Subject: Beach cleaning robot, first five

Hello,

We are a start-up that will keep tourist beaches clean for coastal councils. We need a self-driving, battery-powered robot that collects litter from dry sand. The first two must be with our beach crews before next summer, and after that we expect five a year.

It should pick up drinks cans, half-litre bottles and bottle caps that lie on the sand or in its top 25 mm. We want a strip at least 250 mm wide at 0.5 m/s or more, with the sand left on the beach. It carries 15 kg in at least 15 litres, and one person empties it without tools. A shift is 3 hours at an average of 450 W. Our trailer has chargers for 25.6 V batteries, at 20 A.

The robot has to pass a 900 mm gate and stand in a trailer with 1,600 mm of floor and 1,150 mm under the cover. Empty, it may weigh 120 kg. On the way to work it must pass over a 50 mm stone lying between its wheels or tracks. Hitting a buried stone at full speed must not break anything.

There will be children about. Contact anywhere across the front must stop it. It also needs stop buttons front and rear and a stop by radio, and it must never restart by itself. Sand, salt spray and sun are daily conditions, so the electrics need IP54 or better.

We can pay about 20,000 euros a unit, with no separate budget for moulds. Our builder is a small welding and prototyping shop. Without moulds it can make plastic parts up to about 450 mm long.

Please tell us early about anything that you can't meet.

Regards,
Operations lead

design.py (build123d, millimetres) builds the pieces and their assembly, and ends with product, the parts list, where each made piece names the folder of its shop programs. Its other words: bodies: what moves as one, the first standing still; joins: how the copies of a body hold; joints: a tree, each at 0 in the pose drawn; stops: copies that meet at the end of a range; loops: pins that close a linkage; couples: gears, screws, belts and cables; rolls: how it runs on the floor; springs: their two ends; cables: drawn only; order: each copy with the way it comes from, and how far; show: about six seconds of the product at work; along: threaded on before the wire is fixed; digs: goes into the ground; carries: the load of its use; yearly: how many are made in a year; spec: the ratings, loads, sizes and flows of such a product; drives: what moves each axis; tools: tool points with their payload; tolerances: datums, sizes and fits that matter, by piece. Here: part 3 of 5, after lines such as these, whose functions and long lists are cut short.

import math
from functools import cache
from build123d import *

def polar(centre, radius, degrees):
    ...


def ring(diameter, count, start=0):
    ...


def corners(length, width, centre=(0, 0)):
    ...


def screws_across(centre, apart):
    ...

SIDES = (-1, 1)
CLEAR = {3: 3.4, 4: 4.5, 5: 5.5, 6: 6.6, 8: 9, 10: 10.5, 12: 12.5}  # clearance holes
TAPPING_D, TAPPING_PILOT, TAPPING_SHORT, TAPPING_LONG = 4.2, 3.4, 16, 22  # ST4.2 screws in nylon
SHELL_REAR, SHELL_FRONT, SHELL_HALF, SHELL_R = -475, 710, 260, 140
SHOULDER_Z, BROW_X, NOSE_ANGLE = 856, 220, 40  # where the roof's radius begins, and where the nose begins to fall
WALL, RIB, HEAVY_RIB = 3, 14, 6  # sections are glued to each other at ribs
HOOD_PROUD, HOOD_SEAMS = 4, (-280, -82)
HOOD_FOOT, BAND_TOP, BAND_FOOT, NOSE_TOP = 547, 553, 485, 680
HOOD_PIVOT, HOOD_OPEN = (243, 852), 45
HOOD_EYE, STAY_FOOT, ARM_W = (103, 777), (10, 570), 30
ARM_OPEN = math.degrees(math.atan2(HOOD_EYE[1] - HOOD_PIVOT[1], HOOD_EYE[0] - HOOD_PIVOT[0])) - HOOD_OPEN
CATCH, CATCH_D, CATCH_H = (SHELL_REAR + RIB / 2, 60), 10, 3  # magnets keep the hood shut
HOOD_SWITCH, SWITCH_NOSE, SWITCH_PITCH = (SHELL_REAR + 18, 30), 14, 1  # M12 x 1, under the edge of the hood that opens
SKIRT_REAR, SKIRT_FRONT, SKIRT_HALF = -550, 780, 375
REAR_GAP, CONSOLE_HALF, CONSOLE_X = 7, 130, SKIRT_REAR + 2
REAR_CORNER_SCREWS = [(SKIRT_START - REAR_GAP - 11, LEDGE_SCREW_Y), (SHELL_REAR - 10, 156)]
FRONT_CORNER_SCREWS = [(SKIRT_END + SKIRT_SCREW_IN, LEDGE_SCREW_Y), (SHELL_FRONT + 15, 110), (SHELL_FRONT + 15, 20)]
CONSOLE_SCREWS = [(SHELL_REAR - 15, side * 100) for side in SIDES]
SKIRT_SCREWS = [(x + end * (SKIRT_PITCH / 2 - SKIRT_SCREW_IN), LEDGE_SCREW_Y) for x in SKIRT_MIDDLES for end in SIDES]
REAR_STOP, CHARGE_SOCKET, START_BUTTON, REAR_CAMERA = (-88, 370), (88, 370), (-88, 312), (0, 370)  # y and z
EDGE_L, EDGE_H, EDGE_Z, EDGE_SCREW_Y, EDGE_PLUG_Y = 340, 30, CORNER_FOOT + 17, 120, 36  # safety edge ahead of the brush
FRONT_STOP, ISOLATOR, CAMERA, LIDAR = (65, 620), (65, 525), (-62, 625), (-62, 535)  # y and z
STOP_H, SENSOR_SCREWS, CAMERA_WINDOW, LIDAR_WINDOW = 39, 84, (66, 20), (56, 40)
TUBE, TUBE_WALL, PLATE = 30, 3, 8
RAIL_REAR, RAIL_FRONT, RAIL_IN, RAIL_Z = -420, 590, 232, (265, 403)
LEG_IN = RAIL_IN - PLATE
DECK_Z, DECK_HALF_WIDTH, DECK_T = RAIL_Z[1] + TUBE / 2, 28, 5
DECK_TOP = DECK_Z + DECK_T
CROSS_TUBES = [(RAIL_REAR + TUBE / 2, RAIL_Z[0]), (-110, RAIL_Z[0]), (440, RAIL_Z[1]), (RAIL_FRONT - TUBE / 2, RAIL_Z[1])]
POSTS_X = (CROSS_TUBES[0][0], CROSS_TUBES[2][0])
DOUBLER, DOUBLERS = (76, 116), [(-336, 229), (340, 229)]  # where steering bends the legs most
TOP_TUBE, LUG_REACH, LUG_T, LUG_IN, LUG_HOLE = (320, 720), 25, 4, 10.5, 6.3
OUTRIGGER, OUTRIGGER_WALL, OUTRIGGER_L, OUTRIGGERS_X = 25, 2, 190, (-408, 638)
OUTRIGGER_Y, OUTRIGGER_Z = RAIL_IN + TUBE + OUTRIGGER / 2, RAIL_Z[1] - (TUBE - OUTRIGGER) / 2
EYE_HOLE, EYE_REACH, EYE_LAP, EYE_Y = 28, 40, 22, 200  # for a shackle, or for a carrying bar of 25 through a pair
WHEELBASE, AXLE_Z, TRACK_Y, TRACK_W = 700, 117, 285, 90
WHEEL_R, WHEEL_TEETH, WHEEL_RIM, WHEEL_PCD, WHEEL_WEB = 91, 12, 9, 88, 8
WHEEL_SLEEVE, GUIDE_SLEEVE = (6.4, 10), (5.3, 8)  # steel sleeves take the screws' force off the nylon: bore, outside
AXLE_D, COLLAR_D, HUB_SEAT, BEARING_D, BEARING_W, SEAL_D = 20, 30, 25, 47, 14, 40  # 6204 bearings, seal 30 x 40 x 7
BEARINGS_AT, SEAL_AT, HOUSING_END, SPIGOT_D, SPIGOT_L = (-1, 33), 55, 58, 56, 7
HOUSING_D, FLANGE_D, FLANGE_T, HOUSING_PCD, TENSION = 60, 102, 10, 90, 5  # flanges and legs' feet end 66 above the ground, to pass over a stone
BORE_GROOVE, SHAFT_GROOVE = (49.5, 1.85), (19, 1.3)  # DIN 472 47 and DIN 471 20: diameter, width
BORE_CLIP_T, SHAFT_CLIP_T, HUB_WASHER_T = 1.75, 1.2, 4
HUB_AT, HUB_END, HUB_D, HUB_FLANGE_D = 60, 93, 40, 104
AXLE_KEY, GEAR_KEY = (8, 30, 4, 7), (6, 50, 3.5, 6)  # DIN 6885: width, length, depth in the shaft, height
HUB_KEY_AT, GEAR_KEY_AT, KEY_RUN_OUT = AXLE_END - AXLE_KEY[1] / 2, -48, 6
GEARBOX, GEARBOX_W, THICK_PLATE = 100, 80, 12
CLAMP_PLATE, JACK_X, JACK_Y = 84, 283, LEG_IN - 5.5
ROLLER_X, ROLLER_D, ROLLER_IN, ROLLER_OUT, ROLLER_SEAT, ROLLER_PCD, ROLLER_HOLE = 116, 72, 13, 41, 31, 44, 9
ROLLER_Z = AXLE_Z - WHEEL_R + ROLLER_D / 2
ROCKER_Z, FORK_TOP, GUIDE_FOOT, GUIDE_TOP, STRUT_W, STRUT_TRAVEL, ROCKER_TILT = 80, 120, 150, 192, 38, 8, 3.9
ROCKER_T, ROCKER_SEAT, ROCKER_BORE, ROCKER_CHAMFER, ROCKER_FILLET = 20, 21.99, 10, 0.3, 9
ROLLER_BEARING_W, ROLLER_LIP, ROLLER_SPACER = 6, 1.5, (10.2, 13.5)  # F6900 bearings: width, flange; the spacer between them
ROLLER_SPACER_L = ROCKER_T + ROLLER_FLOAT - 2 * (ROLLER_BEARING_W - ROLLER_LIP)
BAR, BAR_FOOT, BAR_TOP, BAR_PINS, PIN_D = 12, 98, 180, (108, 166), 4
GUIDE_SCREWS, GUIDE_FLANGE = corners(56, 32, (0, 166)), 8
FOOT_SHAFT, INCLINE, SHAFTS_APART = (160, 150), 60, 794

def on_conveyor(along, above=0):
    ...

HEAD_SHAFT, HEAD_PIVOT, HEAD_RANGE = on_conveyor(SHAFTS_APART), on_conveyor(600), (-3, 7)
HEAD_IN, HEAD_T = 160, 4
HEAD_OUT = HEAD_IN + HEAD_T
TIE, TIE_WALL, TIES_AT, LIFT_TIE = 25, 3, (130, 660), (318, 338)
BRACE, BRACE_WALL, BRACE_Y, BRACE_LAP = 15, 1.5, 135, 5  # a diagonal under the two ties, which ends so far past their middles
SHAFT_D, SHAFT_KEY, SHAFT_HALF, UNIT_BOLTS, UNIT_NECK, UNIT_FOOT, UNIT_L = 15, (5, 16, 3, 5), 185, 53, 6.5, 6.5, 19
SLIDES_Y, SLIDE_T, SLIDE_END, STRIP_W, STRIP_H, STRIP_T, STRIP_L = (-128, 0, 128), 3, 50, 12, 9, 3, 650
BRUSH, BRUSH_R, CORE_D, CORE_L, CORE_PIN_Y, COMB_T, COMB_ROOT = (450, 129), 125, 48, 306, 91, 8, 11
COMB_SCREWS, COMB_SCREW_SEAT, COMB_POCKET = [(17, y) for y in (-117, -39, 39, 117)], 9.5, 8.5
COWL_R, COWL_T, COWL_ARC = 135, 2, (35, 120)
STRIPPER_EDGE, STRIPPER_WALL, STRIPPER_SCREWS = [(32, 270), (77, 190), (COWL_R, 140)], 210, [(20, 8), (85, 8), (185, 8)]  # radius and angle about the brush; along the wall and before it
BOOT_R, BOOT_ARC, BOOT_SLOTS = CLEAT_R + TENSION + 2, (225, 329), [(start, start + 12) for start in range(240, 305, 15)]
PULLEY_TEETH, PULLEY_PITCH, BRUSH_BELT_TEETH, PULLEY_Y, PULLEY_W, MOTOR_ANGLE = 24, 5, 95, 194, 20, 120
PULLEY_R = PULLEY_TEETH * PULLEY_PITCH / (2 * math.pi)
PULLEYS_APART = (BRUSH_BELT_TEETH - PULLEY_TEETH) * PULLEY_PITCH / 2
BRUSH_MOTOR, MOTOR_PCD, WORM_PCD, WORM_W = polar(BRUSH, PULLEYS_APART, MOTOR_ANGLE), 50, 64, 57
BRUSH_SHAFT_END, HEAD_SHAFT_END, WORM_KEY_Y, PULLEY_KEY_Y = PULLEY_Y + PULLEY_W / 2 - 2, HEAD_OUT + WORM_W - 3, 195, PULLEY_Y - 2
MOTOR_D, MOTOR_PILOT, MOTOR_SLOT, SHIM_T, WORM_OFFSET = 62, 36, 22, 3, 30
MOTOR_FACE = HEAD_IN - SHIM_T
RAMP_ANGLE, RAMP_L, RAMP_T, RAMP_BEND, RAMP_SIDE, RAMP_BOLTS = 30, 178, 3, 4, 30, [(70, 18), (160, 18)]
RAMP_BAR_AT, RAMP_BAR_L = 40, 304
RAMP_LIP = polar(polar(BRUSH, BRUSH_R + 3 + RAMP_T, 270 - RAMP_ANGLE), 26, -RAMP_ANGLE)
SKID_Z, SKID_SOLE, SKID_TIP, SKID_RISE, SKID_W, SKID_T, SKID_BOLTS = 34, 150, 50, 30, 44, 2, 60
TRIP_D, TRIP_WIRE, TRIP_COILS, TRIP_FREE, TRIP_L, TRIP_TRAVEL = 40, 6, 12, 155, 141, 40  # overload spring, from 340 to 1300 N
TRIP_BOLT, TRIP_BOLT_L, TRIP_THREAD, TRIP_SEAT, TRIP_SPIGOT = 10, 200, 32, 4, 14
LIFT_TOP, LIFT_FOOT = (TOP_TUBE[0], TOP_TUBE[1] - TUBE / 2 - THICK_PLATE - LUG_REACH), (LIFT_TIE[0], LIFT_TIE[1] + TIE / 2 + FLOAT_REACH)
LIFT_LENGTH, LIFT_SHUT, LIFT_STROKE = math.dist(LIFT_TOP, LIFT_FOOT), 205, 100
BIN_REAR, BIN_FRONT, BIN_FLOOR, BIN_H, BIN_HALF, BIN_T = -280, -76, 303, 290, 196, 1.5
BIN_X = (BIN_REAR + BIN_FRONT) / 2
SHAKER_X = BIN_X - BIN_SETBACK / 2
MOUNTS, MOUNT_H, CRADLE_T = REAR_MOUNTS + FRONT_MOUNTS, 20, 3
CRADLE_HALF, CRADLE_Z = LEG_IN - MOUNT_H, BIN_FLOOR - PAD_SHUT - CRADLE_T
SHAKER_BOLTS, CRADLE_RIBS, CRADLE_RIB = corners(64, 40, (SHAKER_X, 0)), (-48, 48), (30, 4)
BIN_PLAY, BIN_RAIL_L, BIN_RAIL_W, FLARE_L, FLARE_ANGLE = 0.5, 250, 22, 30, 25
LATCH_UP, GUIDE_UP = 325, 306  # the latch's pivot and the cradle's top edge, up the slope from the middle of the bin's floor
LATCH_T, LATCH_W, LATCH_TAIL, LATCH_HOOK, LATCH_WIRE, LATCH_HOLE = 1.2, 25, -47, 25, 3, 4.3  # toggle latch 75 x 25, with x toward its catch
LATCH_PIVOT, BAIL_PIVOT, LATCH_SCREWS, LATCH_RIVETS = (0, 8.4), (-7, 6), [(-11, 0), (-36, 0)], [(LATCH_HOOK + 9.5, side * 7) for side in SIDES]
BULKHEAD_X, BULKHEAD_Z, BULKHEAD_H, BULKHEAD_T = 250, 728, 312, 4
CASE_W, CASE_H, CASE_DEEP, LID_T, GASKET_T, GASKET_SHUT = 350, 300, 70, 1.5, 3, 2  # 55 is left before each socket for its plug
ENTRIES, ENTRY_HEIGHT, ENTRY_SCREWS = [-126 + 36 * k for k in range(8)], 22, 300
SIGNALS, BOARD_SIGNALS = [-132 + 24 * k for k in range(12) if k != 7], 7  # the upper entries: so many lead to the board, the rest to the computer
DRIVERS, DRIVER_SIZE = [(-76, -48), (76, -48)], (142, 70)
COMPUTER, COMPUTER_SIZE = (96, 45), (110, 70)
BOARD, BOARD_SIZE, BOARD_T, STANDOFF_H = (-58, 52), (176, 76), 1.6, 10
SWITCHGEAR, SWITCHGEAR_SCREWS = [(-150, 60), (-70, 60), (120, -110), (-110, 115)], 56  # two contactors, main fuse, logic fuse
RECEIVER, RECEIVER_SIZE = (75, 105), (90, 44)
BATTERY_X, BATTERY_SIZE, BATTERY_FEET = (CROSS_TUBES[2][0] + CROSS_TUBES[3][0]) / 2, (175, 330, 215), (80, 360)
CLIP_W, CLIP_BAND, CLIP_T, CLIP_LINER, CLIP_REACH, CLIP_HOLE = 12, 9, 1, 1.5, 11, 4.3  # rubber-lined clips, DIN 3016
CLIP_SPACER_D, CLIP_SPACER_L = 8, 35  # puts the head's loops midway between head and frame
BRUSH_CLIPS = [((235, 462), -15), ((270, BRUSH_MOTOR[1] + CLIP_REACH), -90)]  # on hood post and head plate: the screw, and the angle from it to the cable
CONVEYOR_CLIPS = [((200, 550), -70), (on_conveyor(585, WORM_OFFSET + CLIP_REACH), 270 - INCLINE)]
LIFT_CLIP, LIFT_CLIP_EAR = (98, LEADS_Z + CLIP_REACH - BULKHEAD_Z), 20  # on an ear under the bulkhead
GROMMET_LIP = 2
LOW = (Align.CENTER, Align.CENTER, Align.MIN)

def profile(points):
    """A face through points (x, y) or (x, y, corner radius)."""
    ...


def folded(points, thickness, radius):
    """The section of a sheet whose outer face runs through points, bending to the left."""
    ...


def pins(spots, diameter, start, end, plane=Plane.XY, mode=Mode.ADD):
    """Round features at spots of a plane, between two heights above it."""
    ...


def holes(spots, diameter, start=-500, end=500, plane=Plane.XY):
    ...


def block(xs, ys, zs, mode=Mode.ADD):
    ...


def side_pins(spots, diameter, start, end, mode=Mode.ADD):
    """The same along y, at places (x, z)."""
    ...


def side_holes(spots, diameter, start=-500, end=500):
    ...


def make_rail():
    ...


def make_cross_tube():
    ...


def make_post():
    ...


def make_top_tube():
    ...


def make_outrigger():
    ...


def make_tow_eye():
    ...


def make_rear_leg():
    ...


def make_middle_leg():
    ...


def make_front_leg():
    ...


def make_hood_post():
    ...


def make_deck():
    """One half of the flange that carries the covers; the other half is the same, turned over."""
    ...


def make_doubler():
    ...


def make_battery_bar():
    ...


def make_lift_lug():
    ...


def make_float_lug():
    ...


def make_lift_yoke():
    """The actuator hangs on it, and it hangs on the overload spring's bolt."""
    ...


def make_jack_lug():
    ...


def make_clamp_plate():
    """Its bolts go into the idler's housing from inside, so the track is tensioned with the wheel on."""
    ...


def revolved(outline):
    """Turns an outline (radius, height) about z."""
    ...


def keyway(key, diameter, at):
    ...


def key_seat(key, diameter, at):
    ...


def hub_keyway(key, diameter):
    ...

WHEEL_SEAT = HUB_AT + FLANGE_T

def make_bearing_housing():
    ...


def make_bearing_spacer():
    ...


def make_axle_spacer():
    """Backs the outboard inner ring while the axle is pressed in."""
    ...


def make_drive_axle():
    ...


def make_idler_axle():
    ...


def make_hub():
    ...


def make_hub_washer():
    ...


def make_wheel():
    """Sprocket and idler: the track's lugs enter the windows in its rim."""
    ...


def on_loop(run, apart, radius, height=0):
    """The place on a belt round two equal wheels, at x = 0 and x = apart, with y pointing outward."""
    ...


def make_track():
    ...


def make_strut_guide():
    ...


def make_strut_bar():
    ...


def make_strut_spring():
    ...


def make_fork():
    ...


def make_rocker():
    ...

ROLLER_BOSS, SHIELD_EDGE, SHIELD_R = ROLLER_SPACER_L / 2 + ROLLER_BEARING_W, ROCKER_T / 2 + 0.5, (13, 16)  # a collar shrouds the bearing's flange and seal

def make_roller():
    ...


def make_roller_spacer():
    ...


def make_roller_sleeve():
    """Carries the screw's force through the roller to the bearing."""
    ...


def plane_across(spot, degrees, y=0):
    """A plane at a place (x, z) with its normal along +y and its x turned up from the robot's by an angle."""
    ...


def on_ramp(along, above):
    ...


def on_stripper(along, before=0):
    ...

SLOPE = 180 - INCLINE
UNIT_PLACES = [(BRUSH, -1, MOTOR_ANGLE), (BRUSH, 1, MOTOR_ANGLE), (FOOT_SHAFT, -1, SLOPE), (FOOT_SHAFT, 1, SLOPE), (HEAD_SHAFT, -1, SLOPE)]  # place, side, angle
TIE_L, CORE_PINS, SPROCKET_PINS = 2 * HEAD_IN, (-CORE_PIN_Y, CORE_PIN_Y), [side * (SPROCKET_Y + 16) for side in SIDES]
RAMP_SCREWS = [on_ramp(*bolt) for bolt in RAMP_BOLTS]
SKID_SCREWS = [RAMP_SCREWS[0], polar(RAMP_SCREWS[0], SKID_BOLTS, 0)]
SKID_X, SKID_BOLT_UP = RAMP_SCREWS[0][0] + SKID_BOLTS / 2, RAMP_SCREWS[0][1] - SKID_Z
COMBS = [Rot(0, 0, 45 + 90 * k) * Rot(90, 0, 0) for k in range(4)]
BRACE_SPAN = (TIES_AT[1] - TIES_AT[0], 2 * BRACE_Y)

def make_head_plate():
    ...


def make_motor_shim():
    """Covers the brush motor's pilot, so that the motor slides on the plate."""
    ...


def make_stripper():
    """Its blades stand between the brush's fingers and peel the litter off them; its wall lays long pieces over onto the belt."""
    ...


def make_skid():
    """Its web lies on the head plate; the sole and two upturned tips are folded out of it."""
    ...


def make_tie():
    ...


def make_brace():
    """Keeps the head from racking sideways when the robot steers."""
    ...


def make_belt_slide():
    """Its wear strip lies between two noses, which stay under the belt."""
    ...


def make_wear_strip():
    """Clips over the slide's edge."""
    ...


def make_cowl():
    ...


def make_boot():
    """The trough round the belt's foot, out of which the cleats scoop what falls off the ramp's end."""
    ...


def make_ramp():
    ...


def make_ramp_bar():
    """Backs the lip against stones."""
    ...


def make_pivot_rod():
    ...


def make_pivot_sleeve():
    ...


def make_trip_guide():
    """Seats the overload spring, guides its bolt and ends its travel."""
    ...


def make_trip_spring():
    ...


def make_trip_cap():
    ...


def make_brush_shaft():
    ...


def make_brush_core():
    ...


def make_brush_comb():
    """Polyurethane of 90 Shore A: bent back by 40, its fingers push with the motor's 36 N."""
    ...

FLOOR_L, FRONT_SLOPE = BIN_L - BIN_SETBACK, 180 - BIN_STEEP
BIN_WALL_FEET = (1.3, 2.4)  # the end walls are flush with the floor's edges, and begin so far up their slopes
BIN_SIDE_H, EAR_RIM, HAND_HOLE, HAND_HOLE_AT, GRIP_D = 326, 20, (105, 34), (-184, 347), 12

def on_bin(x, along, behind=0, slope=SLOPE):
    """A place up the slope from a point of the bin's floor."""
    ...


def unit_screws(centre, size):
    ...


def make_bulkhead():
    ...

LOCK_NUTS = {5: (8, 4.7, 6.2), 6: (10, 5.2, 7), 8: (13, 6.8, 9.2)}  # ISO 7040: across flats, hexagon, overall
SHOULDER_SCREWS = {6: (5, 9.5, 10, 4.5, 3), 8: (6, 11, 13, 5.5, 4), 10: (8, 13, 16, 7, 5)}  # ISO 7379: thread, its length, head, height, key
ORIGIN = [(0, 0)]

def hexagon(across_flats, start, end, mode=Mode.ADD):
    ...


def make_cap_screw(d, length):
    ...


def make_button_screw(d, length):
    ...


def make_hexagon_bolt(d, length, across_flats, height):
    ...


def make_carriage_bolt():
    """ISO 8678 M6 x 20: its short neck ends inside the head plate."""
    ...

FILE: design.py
def make_shoulder_screw(d, length):
    thread, run, head, height, key = SHOULDER_SCREWS[d]
    with BuildPart() as screw:
        pins(ORIGIN, thread, -run, 0)
        pins(ORIGIN, d - 0.04, 0, length)
        pins(ORIGIN, head, length, length + height)
        hexagon(key, length + 0.4 * height, length + height, Mode.SUBTRACT)
    return screw.part


def make_lock_nut(d):
    across_flats, height, overall = LOCK_NUTS[d]
    with BuildPart() as nut:
        hexagon(across_flats, 0, height)
        pins(ORIGIN, 0.9 * across_flats, height, overall)
        holes(ORIGIN, d)
    return nut.part


def make_ring(bore, outside, length):
    """Washers, bushes, bearing rings and pins."""
    with BuildPart() as sleeve:
        pins(ORIGIN, outside, 0, length)
        if bore:
            holes(ORIGIN, bore)
    return sleeve.part


def make_insert(d, length):
    with BuildPart() as insert:
        pins(ORIGIN, d + 1, -length, 0)
        holes(ORIGIN, d)
    return insert.part


def make_set_screw(d, length):
    with BuildPart() as screw:
        pins(ORIGIN, d, -length, 0)
        hexagon(d / 2, -d / 2, 0, Mode.SUBTRACT)
    return screw.part


def make_key(key, square_end=False):
    width, length, _, height = key
    with BuildPart() as piece:
        with BuildSketch():
            SlotOverall(length, width)
            if square_end:
                Rectangle(length / 2, width, align=(Align.MIN, Align.CENTER))
        extrude(amount=height)
    return piece.part


def make_rivet(grip):
    with BuildPart() as rivet:
        revolved([(0, 2.4), (2, 1.9), (3.5, 0), (2, 0), (2, -grip), (3.5, -grip), (2, -grip - 1.9), (0, -grip - 2.4)])
    return rivet.part


def make_shaft_circlip():
    inner, back, lug, gap = SHAFT_GROOVE[0] / 2, 2.6, 4, 3.6
    with BuildPart() as clip:
        with BuildSketch():
            with Locations((0, 0.2 * back)):
                Circle(inner + 0.8 * back)
            Rectangle(gap + 2 * lug, inner + lug, align=(Align.CENTER, Align.MAX))
            Circle(inner + lug, mode=Mode.INTERSECT)
            Circle(inner, mode=Mode.SUBTRACT)
            Rectangle(gap, 2 * inner, align=(Align.CENTER, Align.MAX), mode=Mode.SUBTRACT)
        extrude(amount=SHAFT_CLIP_T)
        holes(screws_across((0, -10.9), gap + lug), 2)
    return clip.part


def make_bore_circlip():
    outer, back, lug, gap = BORE_GROOVE[0] / 2, 4.4, 6.4, 7.3
    with BuildPart() as clip:
        with BuildSketch():
            Circle(outer + back)
            with Locations((0, -0.2 * back)):
                Circle(outer - 0.8 * back, mode=Mode.SUBTRACT)
            with Locations((0, lug - outer)):
                Rectangle(gap + 10, lug, align=(Align.CENTER, Align.MAX))
            Circle(outer, mode=Mode.INTERSECT)
            Rectangle(gap, 2 * outer, align=(Align.CENTER, Align.MAX), mode=Mode.SUBTRACT)
        extrude(amount=BORE_CLIP_T)
        holes(screws_across((0, -20.6), gap + 5), 2.5)
    return clip.part


def make_shaft_seal():
    """Its open side faces the bearings, at z = 0; the dust lip faces the sand."""
    shaft, bore = COLLAR_D / 2, SEAL_D / 2
    with BuildPart() as seal:
        revolved([(bore, 0), (bore, 7), (shaft + 1.5, 7), (shaft, 6.6), (shaft, 6.2), (shaft + 1.5, 5), (shaft, 2.2), (shaft, 1.8), (shaft + 1.4, 0.4), (shaft + 2.4, 0.8), (shaft + 2.4, 5), (bore - 1.5, 5), (bore - 1.5, 0)])
    return seal.part


def make_roller_bearing_outer():
    with BuildPart() as outer:
        pins(ORIGIN, 22, 0, ROLLER_BEARING_W)
        pins(ORIGIN, 25, ROLLER_BEARING_W - ROLLER_LIP, ROLLER_BEARING_W)
        holes(ORIGIN, 14.5)
        holes(ORIGIN, 18.6, 1.5, ROLLER_BEARING_W - 1.5)
    return outer.part


def make_roller_bearing_inner():
    with BuildPart() as inner:
        pins(ORIGIN, 13.8, 0, ROLLER_BEARING_W)
        pins(ORIGIN, 18.5, 1.55, ROLLER_BEARING_W - 1.55)  # the row of balls
        holes(ORIGIN, 10)
    return inner.part


def make_standoff():
    with BuildPart() as standoff:
        hexagon(5.5, 0, STANDOFF_H)
        pins(ORIGIN, 3, -BULKHEAD_T, 0)
        holes(ORIGIN, 3, STANDOFF_H - 7, STANDOFF_H)
    return standoff.part


# Bought units


def make_track_motor(side):
    """The mounting face is z = 0; planetary stage, motor and brake point forward, the plug upward."""
    middle = Plane.YZ.shift_origin((0, 0, -GEARBOX_W / 2))
    with BuildPart() as motor:
        with BuildSketch():
            RectangleRounded(GEARBOX, GEARBOX, 10)
        extrude(amount=-GEARBOX_W)
        pins(ORIGIN, 76, GEARBOX / 2, 115, middle)
        with BuildSketch(middle.offset(115)):
            RectangleRounded(78, 78, 12)
        extrude(amount=95)
        pins(ORIGIN, 70, 210, 248, middle)
        side_pins([(160, -GEARBOX_W / 2)], 20, -side * 38, -side * 53)
        side_pins([(232, -GEARBOX_W / 2)], 6, -side * 34, -side * 85)  # the brake's hand release, drawn fixed
        side_pins([(232, -GEARBOX_W / 2)], 14, -side * 85, -side * 105)
        holes(ORIGIN, 35.2)
        holes(ORIGIN, 60.4, -50, -30)
        holes(ring(HOUSING_PCD, 4, 45), 6, -16, 0)
    return motor.part


def hollow_output(bore, key, outside, wheel, start, end):
    with BuildPart() as output:
        pins(ORIGIN, outside, start, end)
        pins(ORIGIN, wheel, (start + end) / 2 - 9.9, (start + end) / 2 + 9.9)
        holes(ORIGIN, bore)
        hub_keyway(key, bore)
    return output.part


def make_track_output():
    return hollow_output(AXLE_D + 0.02, GEAR_KEY, 35, 60, -GEARBOX_W, -0.5)


def make_conveyor_motor():
    worm = Plane.XZ.shift_origin((WORM_OFFSET, 0, WORM_W / 2))
    with BuildPart() as motor:
        with BuildSketch():
            add(profile([(-40, -40, 12), (60, -40, 12), (60, 45, 4), (-40, 45, 12)]))
        extrude(amount=WORM_W)
        pins(ORIGIN, 55, -45, -165, worm)
        pins(ORIGIN, 16, -165, -177, worm)  # plug
        holes(ORIGIN, 25.2)
        holes(ORIGIN, 48.4, WORM_W / 2 - 10, WORM_W / 2 + 10)
        holes(ring(WORM_PCD, 4, 45), 5, 0, 11)
    return motor.part


def make_conveyor_output():
    return hollow_output(SHAFT_D + 0.02, SHAFT_KEY, 25, 48, 0.5, WORM_W - 0.5)


def make_brush_motor():
    with BuildPart() as motor:
        pins(ORIGIN, MOTOR_PILOT, 0, SHIM_T - 0.5)
        pins(ORIGIN, MOTOR_D, -62, 0)
        pins(ORIGIN, 57, -160, -62)
        pins(ORIGIN, 16, -172, -160)  # plug
        holes(ORIGIN, SHAFT_D + 0.1, -14, 3)
        holes(ORIGIN, 36.4, -24, -14)
        holes(ring(MOTOR_PCD, 4, 45), 5, -11, 0)
    return motor.part

def make_brush_motor_shaft():
    with BuildPart() as shaft:
        pins(ORIGIN, SHAFT_D, -15, BRUSH_SHAFT_END - MOTOR_FACE)
        pins(ORIGIN, 36, -23.9, -14.1)
        keyway(SHAFT_KEY, SHAFT_D, PULLEY_KEY_Y - MOTOR_FACE)
    return shaft.part


def make_pulley():
    tips, half = PULLEY_R - 0.6, PULLEY_W / 2
    with BuildPart() as pulley:
        with BuildSketch():
            Circle(tips)
            with PolarLocations(tips, PULLEY_TEETH):
                RectangleRounded(4.3, 3.2, 1, mode=Mode.SUBTRACT)
        extrude(amount=half - 1.5, both=True)
        for side in SIDES:
            pins(ORIGIN, 42, side * (half - 1.5), side * half)
        holes(ORIGIN, SHAFT_D + 0.02)
        hub_keyway(SHAFT_KEY, SHAFT_D)
        holes(ORIGIN, 4, 0, 30, Plane.YZ)
    return pulley.part


def make_brush_belt():
    with BuildPart() as belt:
        with BuildSketch():
            with Locations((PULLEYS_APART / 2, 0)):
                SlotCenterToCenter(PULLEYS_APART, 2 * (PULLEY_R + 1.2))
                SlotCenterToCenter(PULLEYS_APART, 2 * (PULLEY_R - 0.57), mode=Mode.SUBTRACT)
            with Locations([on_loop(k * PULLEY_PITCH, PULLEYS_APART, PULLEY_R) for k in range(BRUSH_BELT_TEETH)]):
                Polygon((-0.9, -2.5), (0.9, -2.5), (1.5, 0), (-1.5, 0), align=None)
        extrude(amount=7.5, both=True)
    return belt.part


def make_flange_unit():
    with BuildPart() as unit:
        with BuildSketch():
            with Locations(ring(UNIT_BOLTS, 2)):
                Circle(7)
            Polygon(*[(a * x, a * y) for a in (1, -1) for x, y in ((UNIT_BOLTS / 2 + 3, -6), (UNIT_BOLTS / 2 + 3, 6), (10, 18), (-10, 18))], align=None)
            Circle(21)
        extrude(amount=UNIT_FOOT)
        pins(ORIGIN, 37, 0, 13)
        holes(ORIGIN, 22.2)
        holes(ORIGIN, 26.2, 4, 10)
        holes(ring(UNIT_BOLTS, 2), 7)
    return unit.part


def make_flange_unit_ring():
    with BuildPart() as inner:
        pins(ORIGIN, 22, 1, UNIT_L)
        pins(ORIGIN, 26, 4.1, 9.9)
        holes(ORIGIN, SHAFT_D + 0.02)
        side_holes([(0, UNIT_L - 3)], 4, 0, 30)
    return inner.part


def make_lift_housing():
    """The rear pin is the origin, along y; the rod points to +z."""
    top = LIFT_SHUT - 17
    with BuildPart() as housing:
        with BuildSketch(Plane.XY.offset(14)):
            with Locations((-19, 0)):
                SlotCenterToCenter(38, 44)
        extrude(amount=30)
        block((-10, 10), (-10, 10), (0, 15))
        side_pins(ORIGIN, 20, -10, 10)
        side_holes(ORIGIN, 6.4)
        pins(ORIGIN, 33, 44, top)
        pins([(-38, 0)], 34, 44, 102)  # motor
        pins([(-38, 0)], 10, 102, 112)  # plug
        holes(ORIGIN, 20.2, 42, top)
    return housing.part


def make_lift_rod():
    with BuildPart() as rod:
        pins(ORIGIN, 20, 44, LIFT_SHUT + 10)
        side_holes([(0, LIFT_SHUT)], 6.4)
    return rod.part


STAY_EYE_Y, STAY_L, STAY_STROKE, STAY_TUBE = LEG_IN - 3.3, 365, 150, 196
STAY_SHUT, STAY_OPEN = (math.dist(eye, STAY_FOOT) for eye in (HOOD_EYE, polar(HOOD_PIVOT, math.dist(HOOD_PIVOT, HOOD_EYE), ARM_OPEN)))


def stay_eye(z, way):
    side_pins([(0, z)], 12, -3, 3)
    block((-4.5, 4.5), (-3, 3), (z, z + way * 17))
    side_holes([(0, z)], 6.1)


def make_stay_tube():
    with BuildPart() as tube:
        stay_eye(0, 1)
        pins(ORIGIN, 15, 16, STAY_TUBE)
        holes(ORIGIN, 6.2, STAY_TUBE - 15, STAY_TUBE)
        holes(ORIGIN, 12.2, STAY_TUBE - 23 - STAY_STROKE, STAY_TUBE - 15)
    return tube.part


def make_stay_rod():
    piston = STAY_TUBE - 15 - (STAY_L - STAY_SHUT)
    with BuildPart() as rod:
        stay_eye(STAY_SHUT, -1)
        pins(ORIGIN, 6, piston, STAY_SHUT - 16)
        pins(ORIGIN, 12, piston - 8, piston)
    return rod.part


def make_rubber_mount():
    with BuildPart() as mount:
        pins(ORIGIN, 25, 0, MOUNT_H)
        pins(ORIGIN, 6, MOUNT_H, MOUNT_H + 18)
        holes(ORIGIN, 6, 0, 6)
    return mount.part


SHAKER_AXIS, SHAKER_FOOT = 38, 8


def make_shaker():
    """Its foot lies under z = 0."""
    axis = [(0, -SHAKER_AXIS)]
    with BuildPart() as case:
        block((-42, 42), (-29, 29), (-SHAKER_FOOT, 0))
        block((-16, 16), (-29, 29), (-16, 0))
        side_pins(axis, 50, -40, 40)
        for side in SIDES:
            side_pins(axis, 58, side * 40, side * 70)
            side_holes(axis, 52, side * 43, side * 67)
        side_holes(axis, 8.1)
        pins([(0, -SHAKER_AXIS)], 12, 20, 36, Plane.YZ)  # plug
        holes([(x - SHAKER_X, y) for x, y in SHAKER_BOLTS], 5, -SHAKER_FOOT, 0)
    return case.part


def make_shaker_rotor():
    with BuildPart() as rotor:
        for side in SIDES:
            side_pins(ORIGIN, 48, side * 43.2, side * 60)
        block((-30, 30), (-70, 70), (6, 30), Mode.SUBTRACT)
        side_pins(ORIGIN, 8, -62, 62)
    return rotor.part


LEVER_HALF, LEVER_R = LATCH_W / 2 - LATCH_WIRE - 1, 6.6


def make_latch_base():
    half, ear = LEVER_HALF - LATCH_T - 0.15, LEVER_R - LATCH_T - 0.3
    with BuildPart() as base:
        block((-ear, ear), (-half, half), (0, LATCH_PIVOT[1]))
        side_pins([LATCH_PIVOT], 2 * ear, -half, half)
        block((-ear, ear), (LATCH_T - half, half - LATCH_T), (0, LATCH_W), Mode.SUBTRACT)
        block((LATCH_TAIL + 5, ear), (-half, half), (0, LATCH_T))
        holes(LATCH_SCREWS, LATCH_HOLE)
        for side in SIDES:  # rivet
            side_pins([LATCH_PIVOT], LATCH_WIRE, 0, side * (LEVER_HALF + 0.1))
            side_pins([LATCH_PIVOT], 4.8, side * (LEVER_HALF + 0.1), side * (LEVER_HALF + 0.7))
    return base.part


def make_latch_lever():
    """Shut, it lies past dead centre."""
    top, inside = LATCH_PIVOT[1] + LEVER_R, (LATCH_T - LEVER_HALF, LEVER_HALF - LATCH_T)
    with BuildPart() as lever:
        with BuildSketch(Plane.XZ):
            add(profile([(0, top), (LATCH_TAIL + 7, top), (LATCH_TAIL, top + 2 * LATCH_T), (LATCH_TAIL, top + LATCH_T), (LATCH_TAIL + 7, top - LATCH_T), (LATCH_TAIL + 12, top - LATCH_T), (-8, 3, 3), (0, top - 2 * LEVER_R + 0.1)]))
            with Locations(LATCH_PIVOT):
                Circle(LEVER_R)
        extrude(amount=LEVER_HALF, both=True)
        block((LATCH_TAIL, 0), inside, (0, top - LATCH_T), Mode.SUBTRACT)
        block((0, LEVER_R), inside, (0, top), Mode.SUBTRACT)
        side_holes([LATCH_PIVOT, BAIL_PIVOT], LATCH_WIRE + 0.1)
        holes(LATCH_SCREWS, 8)  # the screws go in through these
    return lever.part


def make_latch_bail():
    (x, z), half, end, stub = BAIL_PIVOT, (LATCH_W - LATCH_WIRE) / 2, LATCH_HOOK + LATCH_WIRE / 2, LEVER_HALF - LATCH_T
    with BuildPart() as bail:
        with BuildLine(Plane.XY.offset(z)) as wire:
            FilletPolyline((x, -stub), (x, -half), (end, -half), (end, half), (x, half), (x, stub), radius=2)
        with BuildSketch(Plane((x, -stub, z), z_dir=(0, -1, 0))):
            Circle(LATCH_WIRE / 2)
        sweep(path=wire.line)
    return bail.part


def make_latch_catch():
    back, curl = LATCH_HOOK - LATCH_T, BAIL_PIVOT[1] + 6.5
    with BuildPart() as catch:
        block((back, LATCH_HOOK + 15), (-LATCH_W / 2, LATCH_W / 2), (0, LATCH_T))
        with BuildSketch(Plane.XZ):
            add(folded([(LATCH_HOOK + 3.2, curl), (back, curl), (back, 0)], LATCH_T, LATCH_WIRE))
        extrude(amount=LATCH_W / 4, both=True)
        holes(LATCH_RIVETS, LATCH_HOLE)
    return catch.part


def make_battery():
    length, width, height = BATTERY_SIZE
    with BuildPart() as battery:
        with BuildSketch():
            RectangleRounded(length, width, 10)
        extrude(amount=height)
        block((-length / 2, length / 2), (-BATTERY_FEET[1] / 2 - 12, BATTERY_FEET[1] / 2 + 12), (0, PLATE))
        holes(corners(*BATTERY_FEET), CLEAR[6])
        pins([(-50, -120), (-50, 120), (-50, 40)], 20, height, height + 14)  # minus, plus and the charging plug
    return battery.part


def flanged_unit(centre, size, height, sockets):
    with BuildPart() as unit:
        Box(*size, 4, align=LOW)
        Box(size[0] - 24, size[1], height, align=LOW)
        holes(unit_screws((0, 0), size), CLEAR[4])
        for x, side in sockets:
            side_pins([(x - centre[0], ENTRY_HEIGHT)], 13, side * (size[1] / 2 - 8), side * (size[1] / 2 + 8))
    return unit.part


def make_track_driver():
    return flanged_unit(DRIVERS[0], DRIVER_SIZE, 36, [(x, -1) for x in ENTRIES[:4]])


def make_tool_driver():
    return flanged_unit(DRIVERS[1], DRIVER_SIZE, 36, [(x, -1) for x in ENTRIES[4:]])


def make_computer():
    return flanged_unit(COMPUTER, COMPUTER_SIZE, 44, [(x, 1) for x in SIGNALS[BOARD_SIGNALS:]])


def make_receiver():
    return flanged_unit(RECEIVER, RECEIVER_SIZE, 32, [(RECEIVER[0], -1)])


def switchgear(height):
    with BuildPart() as unit:
        with BuildSketch():
            RectangleRounded(SWITCHGEAR_SCREWS + 12, 30, 6)
        extrude(amount=4)
        pins(ORIGIN, 42, 0, height)
        pins(screws_across((0, 0), 24), 12, height, height + 12)
        holes(screws_across((0, 0), SWITCHGEAR_SCREWS), CLEAR[4])
    return unit.part


def make_contactor():
    return switchgear(48)


def make_fuse():
    return switchgear(30)


def entry_frame(places, hole):
    """Its two halves close round leads that already have their plugs; drawn as one."""
    with BuildPart() as entry:
        with BuildSketch():
            SlotOverall(ENTRY_SCREWS + 24, 32)
        extrude(amount=5)
        holes([(x, 0) for x in places], hole)
        holes(screws_across((0, 0), ENTRY_SCREWS), CLEAR[4])
    return entry.part


def make_cable_entry():
    return entry_frame(ENTRIES, 10.5)


def make_signal_entry():
    return entry_frame(SIGNALS, 5.5)


def clip_eye(d):
    """The eye lies beside the spacer, which leaves the screw's head free."""
    return CLIP_REACH, CLIP_T - CLIP_LINER - d / 2


def make_cable_clip(d):
    """Its two tabs lie on z = 0, and their screw draws the liner tight round a cable along y."""
    eye = [clip_eye(d)]
    with BuildPart() as clip:
        pins(ORIGIN, CLIP_BAND, 0, CLIP_T)
        block((0, CLIP_REACH), (-CLIP_BAND / 2, CLIP_BAND / 2), (0, CLIP_T))
        side_pins(eye, d + 2 * (CLIP_LINER + CLIP_T), -CLIP_W / 2, CLIP_W / 2)
        side_holes(eye, d)
        holes(ORIGIN, CLIP_HOLE)
    return clip.part


def make_grommet():
    """Lines the free motor slot of the right head plate; the brush motor's plug passes through it."""
    with BuildPart() as grommet:
        with BuildSketch():
            SlotCenterToCenter(2 * TENSION, MOTOR_SLOT)
        extrude(amount=HEAD_T)
        with BuildSketch(Plane.XY.offset(-GROMMET_LIP), Plane.XY.offset(HEAD_T)):
            SlotCenterToCenter(2 * TENSION, MOTOR_SLOT + 2 * GROMMET_LIP)
        extrude(amount=GROMMET_LIP)
        with BuildSketch():
            SlotCenterToCenter(2 * TENSION, MOTOR_SLOT - 2 * GROMMET_LIP)
        extrude(amount=HEAD_T + GROMMET_LIP, both=True, mode=Mode.SUBTRACT)
    return grommet.part


def panel_unit(front, depth):
    """A unit for a hole of 22.3, with its outline in front of the panel."""
    with BuildPart() as unit:
        revolved([(0, -depth), (10, -depth), (10, -16), (11, -16), (11, 0), *front])
    return unit.part


def make_stop_button():
    return panel_unit([(14.5, 0), (14.5, 11), (9, 11), (9, 20), (20, 20), (20, STOP_H, 12), (0, STOP_H)], 47)


def make_start_button():
    return panel_unit([(14.5, 0), (14.5, 11), (11.5, 11), (11.5, 10), (0, 10)], 47)


def make_safety_edge():
    with BuildPart() as edge:
        Box(EDGE_L, EDGE_H, EDGE_H, align=LOW)
        fillet(edge.edges().group_by(Axis.Z)[-1].filter_by(Axis.X), 14)
        pins([(EDGE_PLUG_Y, 0)], 12, -12, 0)  # plug
        holes(screws_across((0, 0), 2 * EDGE_SCREW_Y), 4, 0, 10)
    return edge.part


def make_isolator():
    with BuildPart() as isolator:
        add(panel_unit([(22, 0), (22, 10, 3), (0, 10)], 45))
        block((-5, 5), (-19, 19), (9, 28))
    return isolator.part


def make_charge_socket():
    return panel_unit([(14, 0), (14, 14, 2), (0, 14)], 30)


def make_thin_nut(d, across_flats):
    with BuildPart() as nut:
        hexagon(across_flats, 0, 6)
        holes(ORIGIN, d)
    return nut.part


def sensor(window, depth):
    """Its face is z = 0; its nose looks through the panel."""
    with BuildPart() as unit:
        with BuildSketch():
            RectangleRounded(SENSOR_SCREWS + 12, window[1] + 8, 6)
        extrude(amount=-depth)
        with BuildSketch():
            RectangleRounded(*window, 6)
        extrude(amount=WALL + 1)
        pins(ORIGIN, 12, -depth - 10, -depth)  # plug
        holes(screws_across((0, 0), SENSOR_SCREWS), 4, -10, 0)
    return unit.part


def make_camera():
    return sensor(CAMERA_WINDOW, 25)


def make_lidar():
    return sensor(LIDAR_WINDOW, 50)


def make_antenna():
    with BuildPart() as antenna:
        pins(ORIGIN, 60, -18, 0)
        fillet(antenna.edges().group_by(Axis.Z)[0], 6)
    return antenna.part


def make_hood_switch():
    with BuildPart() as switch:
        pins(ORIGIN, 12, -22, SWITCH_NOSE)
        hexagon(17, -4, 0)
    return switch.part


# Places

OVER = Rot(180, 0, 0)


def up(height):
    return Pos(0, 0, height)


def xyz(spot, y=0):
    return [spot[0], y, spot[1]]


def outward(spot, y, side):
    """At a place (x, z), so far from the middle, with z pointing out of that side."""
    return Pos(*xyz(spot, side * y)) * Rot(-90 * side, 0, 0)


def inward(spot, y, side):
    return outward(spot, y, side) * OVER


def both_sides(spots, y, facing=outward):
    return [facing(spot, y, side) for side in SIDES for spot in spots]


def uprights(inner, thickness, spot=(0, 0)):
    return [Pos(*xyz(spot, y)) * Rot(90, 0, 0) for y in (-inner, inner + thickness)]


def along_y(spot, degrees=0, y=0):
    return plane_across(spot, degrees, y).location


def facing(spot, degrees, x_degrees, y=0):
    """At a place (x, z), with z and x turned up from the robot's x by two angles."""
    return Plane(xyz(spot, y), x_dir=xyz(polar((0, 0), 1, x_degrees)), z_dir=xyz(polar((0, 0), 1, degrees))).location


def toward(start, end, y=0):
    degrees = math.degrees(math.atan2(end[1] - start[1], end[0] - start[0]))
    return facing(start, degrees, degrees - 90, y)


def on_panel(x, spot, way):
    return Plane((x, *spot), x_dir=(0, 1, 0), z_dir=(way, 0, 0)).location


def spread(frames, spots, height=0):
    return [frame * Pos(*spot, height) for frame in frames for spot in spots]


AXLES = [(end * WHEELBASE / 2, AXLE_Z) for end in SIDES]
HUBS = [outward(spot, RAIL_IN, side) for spot in AXLES for side in SIDES]  # rear right, rear left, front right, front left
BOGIES = [Pos(0, side * TRACK_Y, 0) * Rot(0, 0, 90 - 90 * side) for side in SIDES]
ROLLER_SPOTS = [(end * ROLLER_X, ROLLER_Z) for end in SIDES]
ROLLERS = both_sides(ROLLER_SPOTS, TRACK_Y)
ROLLER_HALVES = [axis * turn for axis in ROLLERS for turn in (Pos(), OVER)]
UNITS = [Plane(xyz(spot, side * HEAD_OUT), x_dir=xyz(polar((0, 0), 1, angle)), z_dir=(0, side, 0)).location for spot, side, angle in UNIT_PLACES]
BRUSH_AXIS, FOOT_AXIS, HEAD_AXIS = along_y(BRUSH), along_y(FOOT_SHAFT, SLOPE), along_y(HEAD_SHAFT, SLOPE)
MOTOR_AXIS = along_y(BRUSH_MOTOR, 180 / PULLEY_TEETH)
SPROCKETS = [FOOT_AXIS, HEAD_AXIS * Rot(0, 0, 180)]
PULLEYS = [axis * up(PULLEY_Y) for axis in (BRUSH_AXIS, MOTOR_AXIS)]
LIFT, LIFT_PINS = toward(LIFT_TOP, LIFT_FOOT), [along_y(spot, 0, LUG_IN + LUG_T - 30) for spot in (LIFT_TOP, LIFT_FOOT)]
TRIP = Pos(TOP_TUBE[0], 0, TOP_TUBE[1] + TUBE / 2)
SKIDS = [Plane((SKID_X, side * HEAD_OUT, SKID_Z), x_dir=(-side, 0, 0), z_dir=(0, side, 0)).location for side in SIDES]
SLIDES = [FOOT_AXIS * up(y - SLIDE_T / 2) for y in SLIDES_Y]
TOW_EYES = [place * Rot(0, 0, 180) for place in uprights(EYE_Y, PLATE, (RAIL_REAR, RAIL_Z[0]))] + uprights(LEG_IN, PLATE, (RAIL_FRONT - EYE_LAP, RAIL_Z[0]))
STAY_SEATS = [inward(spot, LEG_IN, side) for spot in (STAY_FOOT, HOOD_EYE) for side in SIDES]
STAYS = [toward(HOOD_EYE, STAY_FOOT, side * STAY_EYE_Y) for side in SIDES]
CRADLE, SHAKER = Pos(BIN_X, 0, CRADLE_Z), Pos(SHAKER_X, 0, CRADLE_Z)
LATCHES = [Plane(xyz(on_bin(BIN_X, LATCH_UP), side * CRADLE_HALF), x_dir=xyz(polar((0, 0), -1, SLOPE)), z_dir=(0, side, 0)).location for side in SIDES]
BIN_RAILS = [facing(on_bin(x, 0, -end * BIN_PLAY), SLOPE - end * 90, SLOPE, side * (CRADLE_HALF - CRADLE_T - BIN_RAIL_W / 2)) for side in SIDES for end, x in zip(SIDES, (BIN_REAR, BIN_FRONT))]
BIN_WALLS = [facing(on_bin(x, foot, behind, slope), slope - 90, slope) for x, foot, behind, slope in zip((BIN_REAR, BIN_REAR + FLOOR_L), BIN_WALL_FEET, (0, BIN_T), (SLOPE, FRONT_SLOPE))]
BIN_EAR = (BIN_X + HAND_HOLE_AT[0], BIN_FLOOR + HAND_HOLE_AT[1])
BIN_GRIPS = [Pos(*xyz(BIN_EAR, side * (BIN_HALF - 1.5 * BIN_T))) * up(HAND_HOLE[1] / 2) for side in SIDES]
BOX = Plane((BULKHEAD_X, 0, BULKHEAD_Z), x_dir=(0, -1, 0), z_dir=(-1, 0, 0)).location
ENTRY_PLACES = [BOX * Pos(0, side * CASE_H / 2, ENTRY_HEIGHT) * Rot(-90 * side, 0, 0) for side in SIDES]
CLIP_SEATS = [*[Plane(xyz(spot, side * y), x_dir=xyz(polar((0, 0), 1, angle)), z_dir=(0, side * way, 0)).location  # right and left hood post, right and left head plate, bulkhead
                for y, way, *clips in zip((LEG_IN, HEAD_OUT), SIDES, BRUSH_CLIPS, CONVEYOR_CLIPS) for side, (spot, angle) in zip(SIDES, clips)],
              BOX * Pos(*LIFT_CLIP, -BULKHEAD_T) * OVER * Rot(0, 0, 90)]
CLIPS = [seat * up(CLIP_SPACER_L) for seat in CLIP_SEATS]
STOPS = [on_panel(SHELL_FRONT, FRONT_STOP, 1), on_panel(CONSOLE_X, REAR_STOP, -1)]
PANEL_UNITS = [STOPS[0], on_panel(SHELL_FRONT, ISOLATOR, 1), STOPS[1], on_panel(CONSOLE_X, CHARGE_SOCKET, -1), on_panel(CONSOLE_X, START_BUTTON, -1)]
SENSORS = [on_panel(SHELL_FRONT - WALL, spot, 1) for spot in (CAMERA, LIDAR)] + [on_panel(CONSOLE_X + WALL, REAR_CAMERA, -1)]
EDGE = on_panel(SKIRT_FRONT, (0, EDGE_Z), 1)
BATTERY = Pos(BATTERY_X, 0, DECK_Z)
CATCHES = [Pos(CATCH[0], side * CATCH[1], z) for z in (BAND_TOP - CATCH_H, BAND_TOP) for side in SIDES]
ROOF_INSIDE = SHOULDER_Z + SHELL_R - WALL
HOOD_HALVES = [Pos(sum(HOOD_SEAMS), 0, 0) * Rot(0, 0, 180), Pos()]
LEDGE_SPOTS = [(x, side * y) for side in SIDES for x, y in SKIRT_SCREWS + REAR_CORNER_SCREWS + FRONT_CORNER_SCREWS] + CONSOLE_SCREWS


def placed(places, piece):
    return [place * piece for place in places]


if __name__ == "__main__":
    assembly = Compound(children=[
        *placed([Pos((RAIL_REAR + RAIL_FRONT) / 2, side * (RAIL_IN + TUBE / 2), z) * Rot(0, 90, 0) for z in RAIL_Z for side in SIDES], make_rail()),  # Rail
        *placed([along_y(spot) for spot in CROSS_TUBES], make_cross_tube()),  # Cross tube
        *placed([Pos(x, side * (RAIL_IN + TUBE / 2), sum(RAIL_Z) / 2) for side in SIDES for x in POSTS_X], make_post()),  # Post
        *placed(uprights(LEG_IN, PLATE), make_rear_leg()),  # Rear leg
        *placed(uprights(LEG_IN, PLATE), make_middle_leg()),  # Middle leg
        *placed(uprights(LEG_IN, PLATE), make_front_leg()),  # Front leg
        *placed(uprights(LEG_IN, PLATE), make_hood_post()),  # Hood post
        *placed(both_sides(DOUBLERS, LEG_IN, inward), make_doubler()),  # Doubler
        *placed([BATTERY * Pos(0, side * BATTERY_FEET[1] / 2, -PLATE) for side in SIDES], make_battery_bar()),  # Battery bar
        *placed([up(DECK_TOP) * OVER, up(DECK_Z)], make_deck()),  # Deck
        *placed([Pos(x, side * OUTRIGGER_Y, OUTRIGGER_Z) * Rot(0, 90, 0) for side in SIDES for x in OUTRIGGERS_X], make_outrigger()),  # Outrigger
        *placed(TOW_EYES, make_tow_eye()),  # Tow eye
        along_y(TOP_TUBE) * make_top_tube(),  # Top tube-1
        BOX * up(-BULKHEAD_T) * make_bulkhead(),  # Bulkhead-1
        *placed([place * Rot(0, 0, 180) for place in uprights(LUG_IN, LUG_T, LIFT_TOP)], make_lift_lug()),  # Lift lug
        *placed(uprights(LUG_IN, LUG_T, LIFT_FOOT), make_float_lug()),  # Float lug
        TRIP * up(-TUBE - THICK_PLATE) * make_lift_yoke(),  # Lift yoke-1
        TRIP * make_trip_guide(),  # Trip guide-1
        TRIP * up(TRIP_SEAT) * make_trip_spring(),  # Trip spring-1
        TRIP * up(TRIP_SEAT + TRIP_L) * make_trip_cap(),  # Trip cap-1
        TRIP * up(2 * TRIP_SEAT + TRIP_L) * make_hexagon_bolt(TRIP_BOLT, TRIP_BOLT_L, 16, 6.4),  # Trip bolt-1
        *placed([Plane((JACK_X, side * LEG_IN, AXLE_Z), x_dir=(0, 0, side), z_dir=(1, 0, 0)).location for side in SIDES], make_jack_lug()),  # Jack lug
        *placed(HUBS[:2] + [hub * Rot(0, 0, 45) for hub in HUBS[2:]], make_bearing_housing()),  # Bearing housing
        *placed(spread(HUBS, ORIGIN, SEAL_AT - 7), make_shaft_seal()),  # Shaft seal
        *placed([hub * up(at) for hub in HUBS for at in BEARINGS_AT], make_ring(29.2, BEARING_D, BEARING_W)),  # Axle bearing outer
        *placed([hub * up(at) for hub in HUBS for at in BEARINGS_AT], make_ring(AXLE_D, 28.6, BEARING_W)),  # Axle bearing inner
        *placed(spread(HUBS, ORIGIN, BEARINGS_AT[0] + BEARING_W), make_bearing_spacer()),  # Bearing spacer
        *placed(spread(HUBS, ORIGIN, BEARINGS_AT[0] + BEARING_W), make_axle_spacer()),  # Axle spacer
        *placed(spread(HUBS, ORIGIN, BEARINGS_AT[0] - BORE_CLIP_T), make_bore_circlip()),  # Bore circlip
        *placed(spread(HUBS, ORIGIN, BEARINGS_AT[0] - SHAFT_CLIP_T), make_shaft_circlip()),  # Shaft circlip
        *placed(HUBS[:2], make_drive_axle()),  # Drive axle
        *placed(HUBS[2:], make_idler_axle()),  # Idler axle
        *placed([hub * key_seat(AXLE_KEY, HUB_SEAT, HUB_KEY_AT).location for hub in HUBS], make_key(AXLE_KEY, square_end=True)),  # Axle key
        *placed([hub * key_seat(GEAR_KEY, AXLE_D, GEAR_KEY_AT).location for hub in HUBS[:2]], make_key(GEAR_KEY)),  # Gear key
        *placed(spread(HUBS[:2], ring(HOUSING_PCD, 4, 45), FLANGE_T), make_cap_screw(6, 30)),  # Housing screw
        *placed(HUBS, make_hub()),  # Hub
        *placed(spread(HUBS, ORIGIN, HUB_END), make_hub_washer()),  # Hub washer
        *placed(spread(HUBS, ORIGIN, HUB_END + HUB_WASHER_T), make_hexagon_bolt(8, 20, 13, 5.3)),  # Hub bolt
        *placed(HUBS, make_wheel()),  # Wheel
        *placed(spread(HUBS, ring(WHEEL_PCD, 6), WHEEL_SEAT), make_ring(*WHEEL_SLEEVE, WHEEL_WEB)),  # Wheel sleeve
        *placed(spread(HUBS, ring(WHEEL_PCD, 6), WHEEL_SEAT + WHEEL_WEB), make_ring(6.4, 12, 1.6)),  # Wheel washer
        *placed(spread(HUBS, ring(WHEEL_PCD, 6), WHEEL_SEAT + WHEEL_WEB + 1.6), make_cap_screw(6, 20)),  # Wheel screw
        HUBS[0] * up(-PLATE) * make_track_motor(-1),  # Track motor right-1
        HUBS[1] * up(-PLATE) * make_track_motor(1),  # Track motor left-1
        *placed(spread(HUBS[:2], ORIGIN, -PLATE), make_track_output()),  # Track motor output
        *placed(spread(HUBS[2:], ORIGIN, -2 * PLATE), make_clamp_plate()),  # Clamp plate
        *placed([place * OVER for place in spread(HUBS[2:], ring(HOUSING_PCD, 4, 45), -2 * PLATE)], make_hexagon_bolt(6, 25, 10, 4)),  # Clamp bolt
        *placed([Pos((WHEELBASE - CLAMP_PLATE) / 2 - 30, side * JACK_Y, AXLE_Z) * Rot(0, -90, 0) for side in SIDES], make_cap_screw(6, 30)),  # Jack screw
        *placed([Pos(*xyz(AXLES[0], side * TRACK_Y)) * Rot(90, 0, 0) for side in SIDES], make_track()),  # Track
        *placed(BOGIES, make_strut_guide()),  # Strut guide
        *placed(both_sides(GUIDE_SCREWS, RAIL_IN), make_ring(*GUIDE_SLEEVE, GUIDE_FLANGE)),  # Guide sleeve
        *placed(both_sides(GUIDE_SCREWS, RAIL_IN + GUIDE_FLANGE), make_ring(5.3, 10, 1)),  # Guide washer
        *placed(both_sides(GUIDE_SCREWS, RAIL_IN + GUIDE_FLANGE + 1), make_cap_screw(5, 16)),  # Guide screw
        *placed(BOGIES, make_strut_bar()),  # Strut bar

        *placed(spread(BOGIES, ORIGIN, FORK_TOP), make_strut_spring()),  # Strut spring
        *placed([bogie * Pos(-18, 0, z) * Rot(0, 90, 0) for bogie in BOGIES for z in BAR_PINS], make_ring(2.4, PIN_D, 36)),  # Strut pin
        *placed(BOGIES, make_fork()),  # Fork
        *placed(both_sides([(0, ROCKER_Z)], TRACK_Y - STRUT_W / 2), make_shoulder_screw(8, 40)),  # Rocker pin
        *placed(both_sides([(0, ROCKER_Z)], TRACK_Y + STRUT_W / 2), make_ring(8.4, 16, 1.6)),  # Rocker washer
        *placed(both_sides([(0, ROCKER_Z)], TRACK_Y - STRUT_W / 2, inward), make_lock_nut(6)),  # Rocker nut
        *placed(both_sides([(0, ROCKER_Z)], TRACK_Y - ROCKER_T / 2), make_ring(8.04, ROCKER_BORE, ROCKER_T)),  # Rocker bush
        *placed([bogie * Pos(0, ROCKER_T / 2, ROCKER_Z) * Rot(90, 0, 0) for bogie in BOGIES], make_rocker()),  # Rocker
        *placed(spread(ROLLER_HALVES, ORIGIN, ROLLER_SPACER_L / 2), make_roller_bearing_outer()),  # Roller bearing outer
        *placed(spread(ROLLER_HALVES, ORIGIN, ROLLER_SPACER_L / 2), make_roller_bearing_inner()),  # Roller bearing inner
        *placed(spread(ROLLERS, ORIGIN, -ROLLER_SPACER_L / 2), make_roller_spacer()),  # Roller spacer
        *placed(ROLLER_HALVES, make_roller()),  # Roller
        *placed(spread(ROLLER_HALVES, ORIGIN, ROLLER_BOSS), make_roller_sleeve()),  # Roller sleeve
        *placed(spread(ROLLERS, ORIGIN, ROLLER_SEAT - 60), make_shoulder_screw(10, 60)),  # Roller screw
        *placed([axis * OVER * up(ROLLER_SEAT) for axis in ROLLERS], make_ring(8.4, 16, 1.6)),  # Roller washer
        *placed([axis * OVER * up(ROLLER_SEAT + 1.6) for axis in ROLLERS], make_lock_nut(8)),  # Roller nut
        *placed(uprights(HEAD_IN, HEAD_T), make_head_plate()),  # Head plate
        *placed([along_y(on_conveyor(along), SLOPE) for along in TIES_AT] + [along_y(LIFT_TIE)], make_tie()),  # Tie
        along_y(on_conveyor(sum(TIES_AT) / 2, -(TIE + BRACE) / 2), SLOPE) * Rot(0, math.degrees(math.atan2(*BRACE_SPAN)), 0) * make_brace(),  # Brace-1
        *placed(SLIDES, make_belt_slide()),  # Belt slide
        *placed(SLIDES, make_wear_strip()),  # Wear strip
        along_y(BRUSH, COWL_ARC[1]) * make_cowl(),  # Cowl-1
        make_stripper(),  # Stripper-1
        *placed(both_sides([on_stripper(*screw) for screw in STRIPPER_SCREWS], HEAD_OUT), make_button_screw(TAPPING_D, TAPPING_SHORT)),  # Stripper screw
        along_y(FOOT_SHAFT, BOOT_ARC[1]) * make_boot(),  # Boot-1
        facing(RAMP_LIP, 90 - RAMP_ANGLE, 180 - RAMP_ANGLE) * make_ramp(),  # Ramp-1
        along_y(on_ramp(RAMP_BAR_AT, -BAR / 2), -RAMP_ANGLE) * make_ramp_bar(),  # Ramp bar-1
        *placed(SKIDS, make_skid()),  # Skid
        *placed(both_sides(RAMP_SCREWS, HEAD_IN - 0.1 - RAMP_T, inward) + both_sides(SKID_SCREWS[1:], HEAD_IN, inward), make_button_screw(5, 20)),  # Ramp screw
        *placed(both_sides(SKID_SCREWS, HEAD_OUT + SKID_T) + both_sides(RAMP_SCREWS[1:], HEAD_OUT), make_lock_nut(5)),  # Ramp nut
        along_y(HEAD_PIVOT) * make_pivot_rod(),  # Pivot rod-1
        *placed(both_sides([HEAD_PIVOT], HEAD_OUT), make_pivot_sleeve()),  # Pivot sleeve
        *placed(both_sides([HEAD_PIVOT], RAIL_IN), make_cap_screw(8, 25)),  # Rod screw
        *placed(UNITS, make_flange_unit()),  # Flange unit
        *placed(UNITS, make_flange_unit_ring()),  # Flange unit ring
        *placed([unit * Pos(0, SHAFT_D / 2 + 4, UNIT_L - 3) * Rot(-90, 0, 0) for unit in UNITS], make_set_screw(4, 4)),  # Ring set screw
        *placed([place * OVER for place in spread(UNITS, ring(UNIT_BOLTS, 2), -HEAD_T)], make_carriage_bolt()),  # Unit screw
        *placed(spread(UNITS, ring(UNIT_BOLTS, 2), UNIT_FOOT), make_lock_nut(6)),  # Unit nut
        BRUSH_AXIS * make_brush_shaft(),  # Brush shaft-1
        BRUSH_AXIS * make_brush_core(),  # Brush core-1
        *placed([BRUSH_AXIS * comb * up(-COMB_T / 2) for comb in COMBS], make_brush_comb()),  # Brush comb
        *placed(spread([BRUSH_AXIS * comb for comb in COMBS], COMB_SCREWS, COMB_SCREW_SEAT), make_button_screw(TAPPING_D, TAPPING_LONG)),  # Comb screw
        *placed([BRUSH_AXIS * Pos(0, 20, z) * Rot(90, 0, 0) for z in CORE_PINS], make_ring(2.4, PIN_D, 40)),  # Core pin
        along_y(BRUSH_MOTOR, MOTOR_ANGLE, MOTOR_FACE) * make_brush_motor(),  # Brush motor-1
        along_y(BRUSH_MOTOR, MOTOR_ANGLE, MOTOR_FACE) * make_motor_shim(),  # Motor shim-1
        MOTOR_AXIS * up(MOTOR_FACE) * make_brush_motor_shaft(),  # Brush motor shaft-1
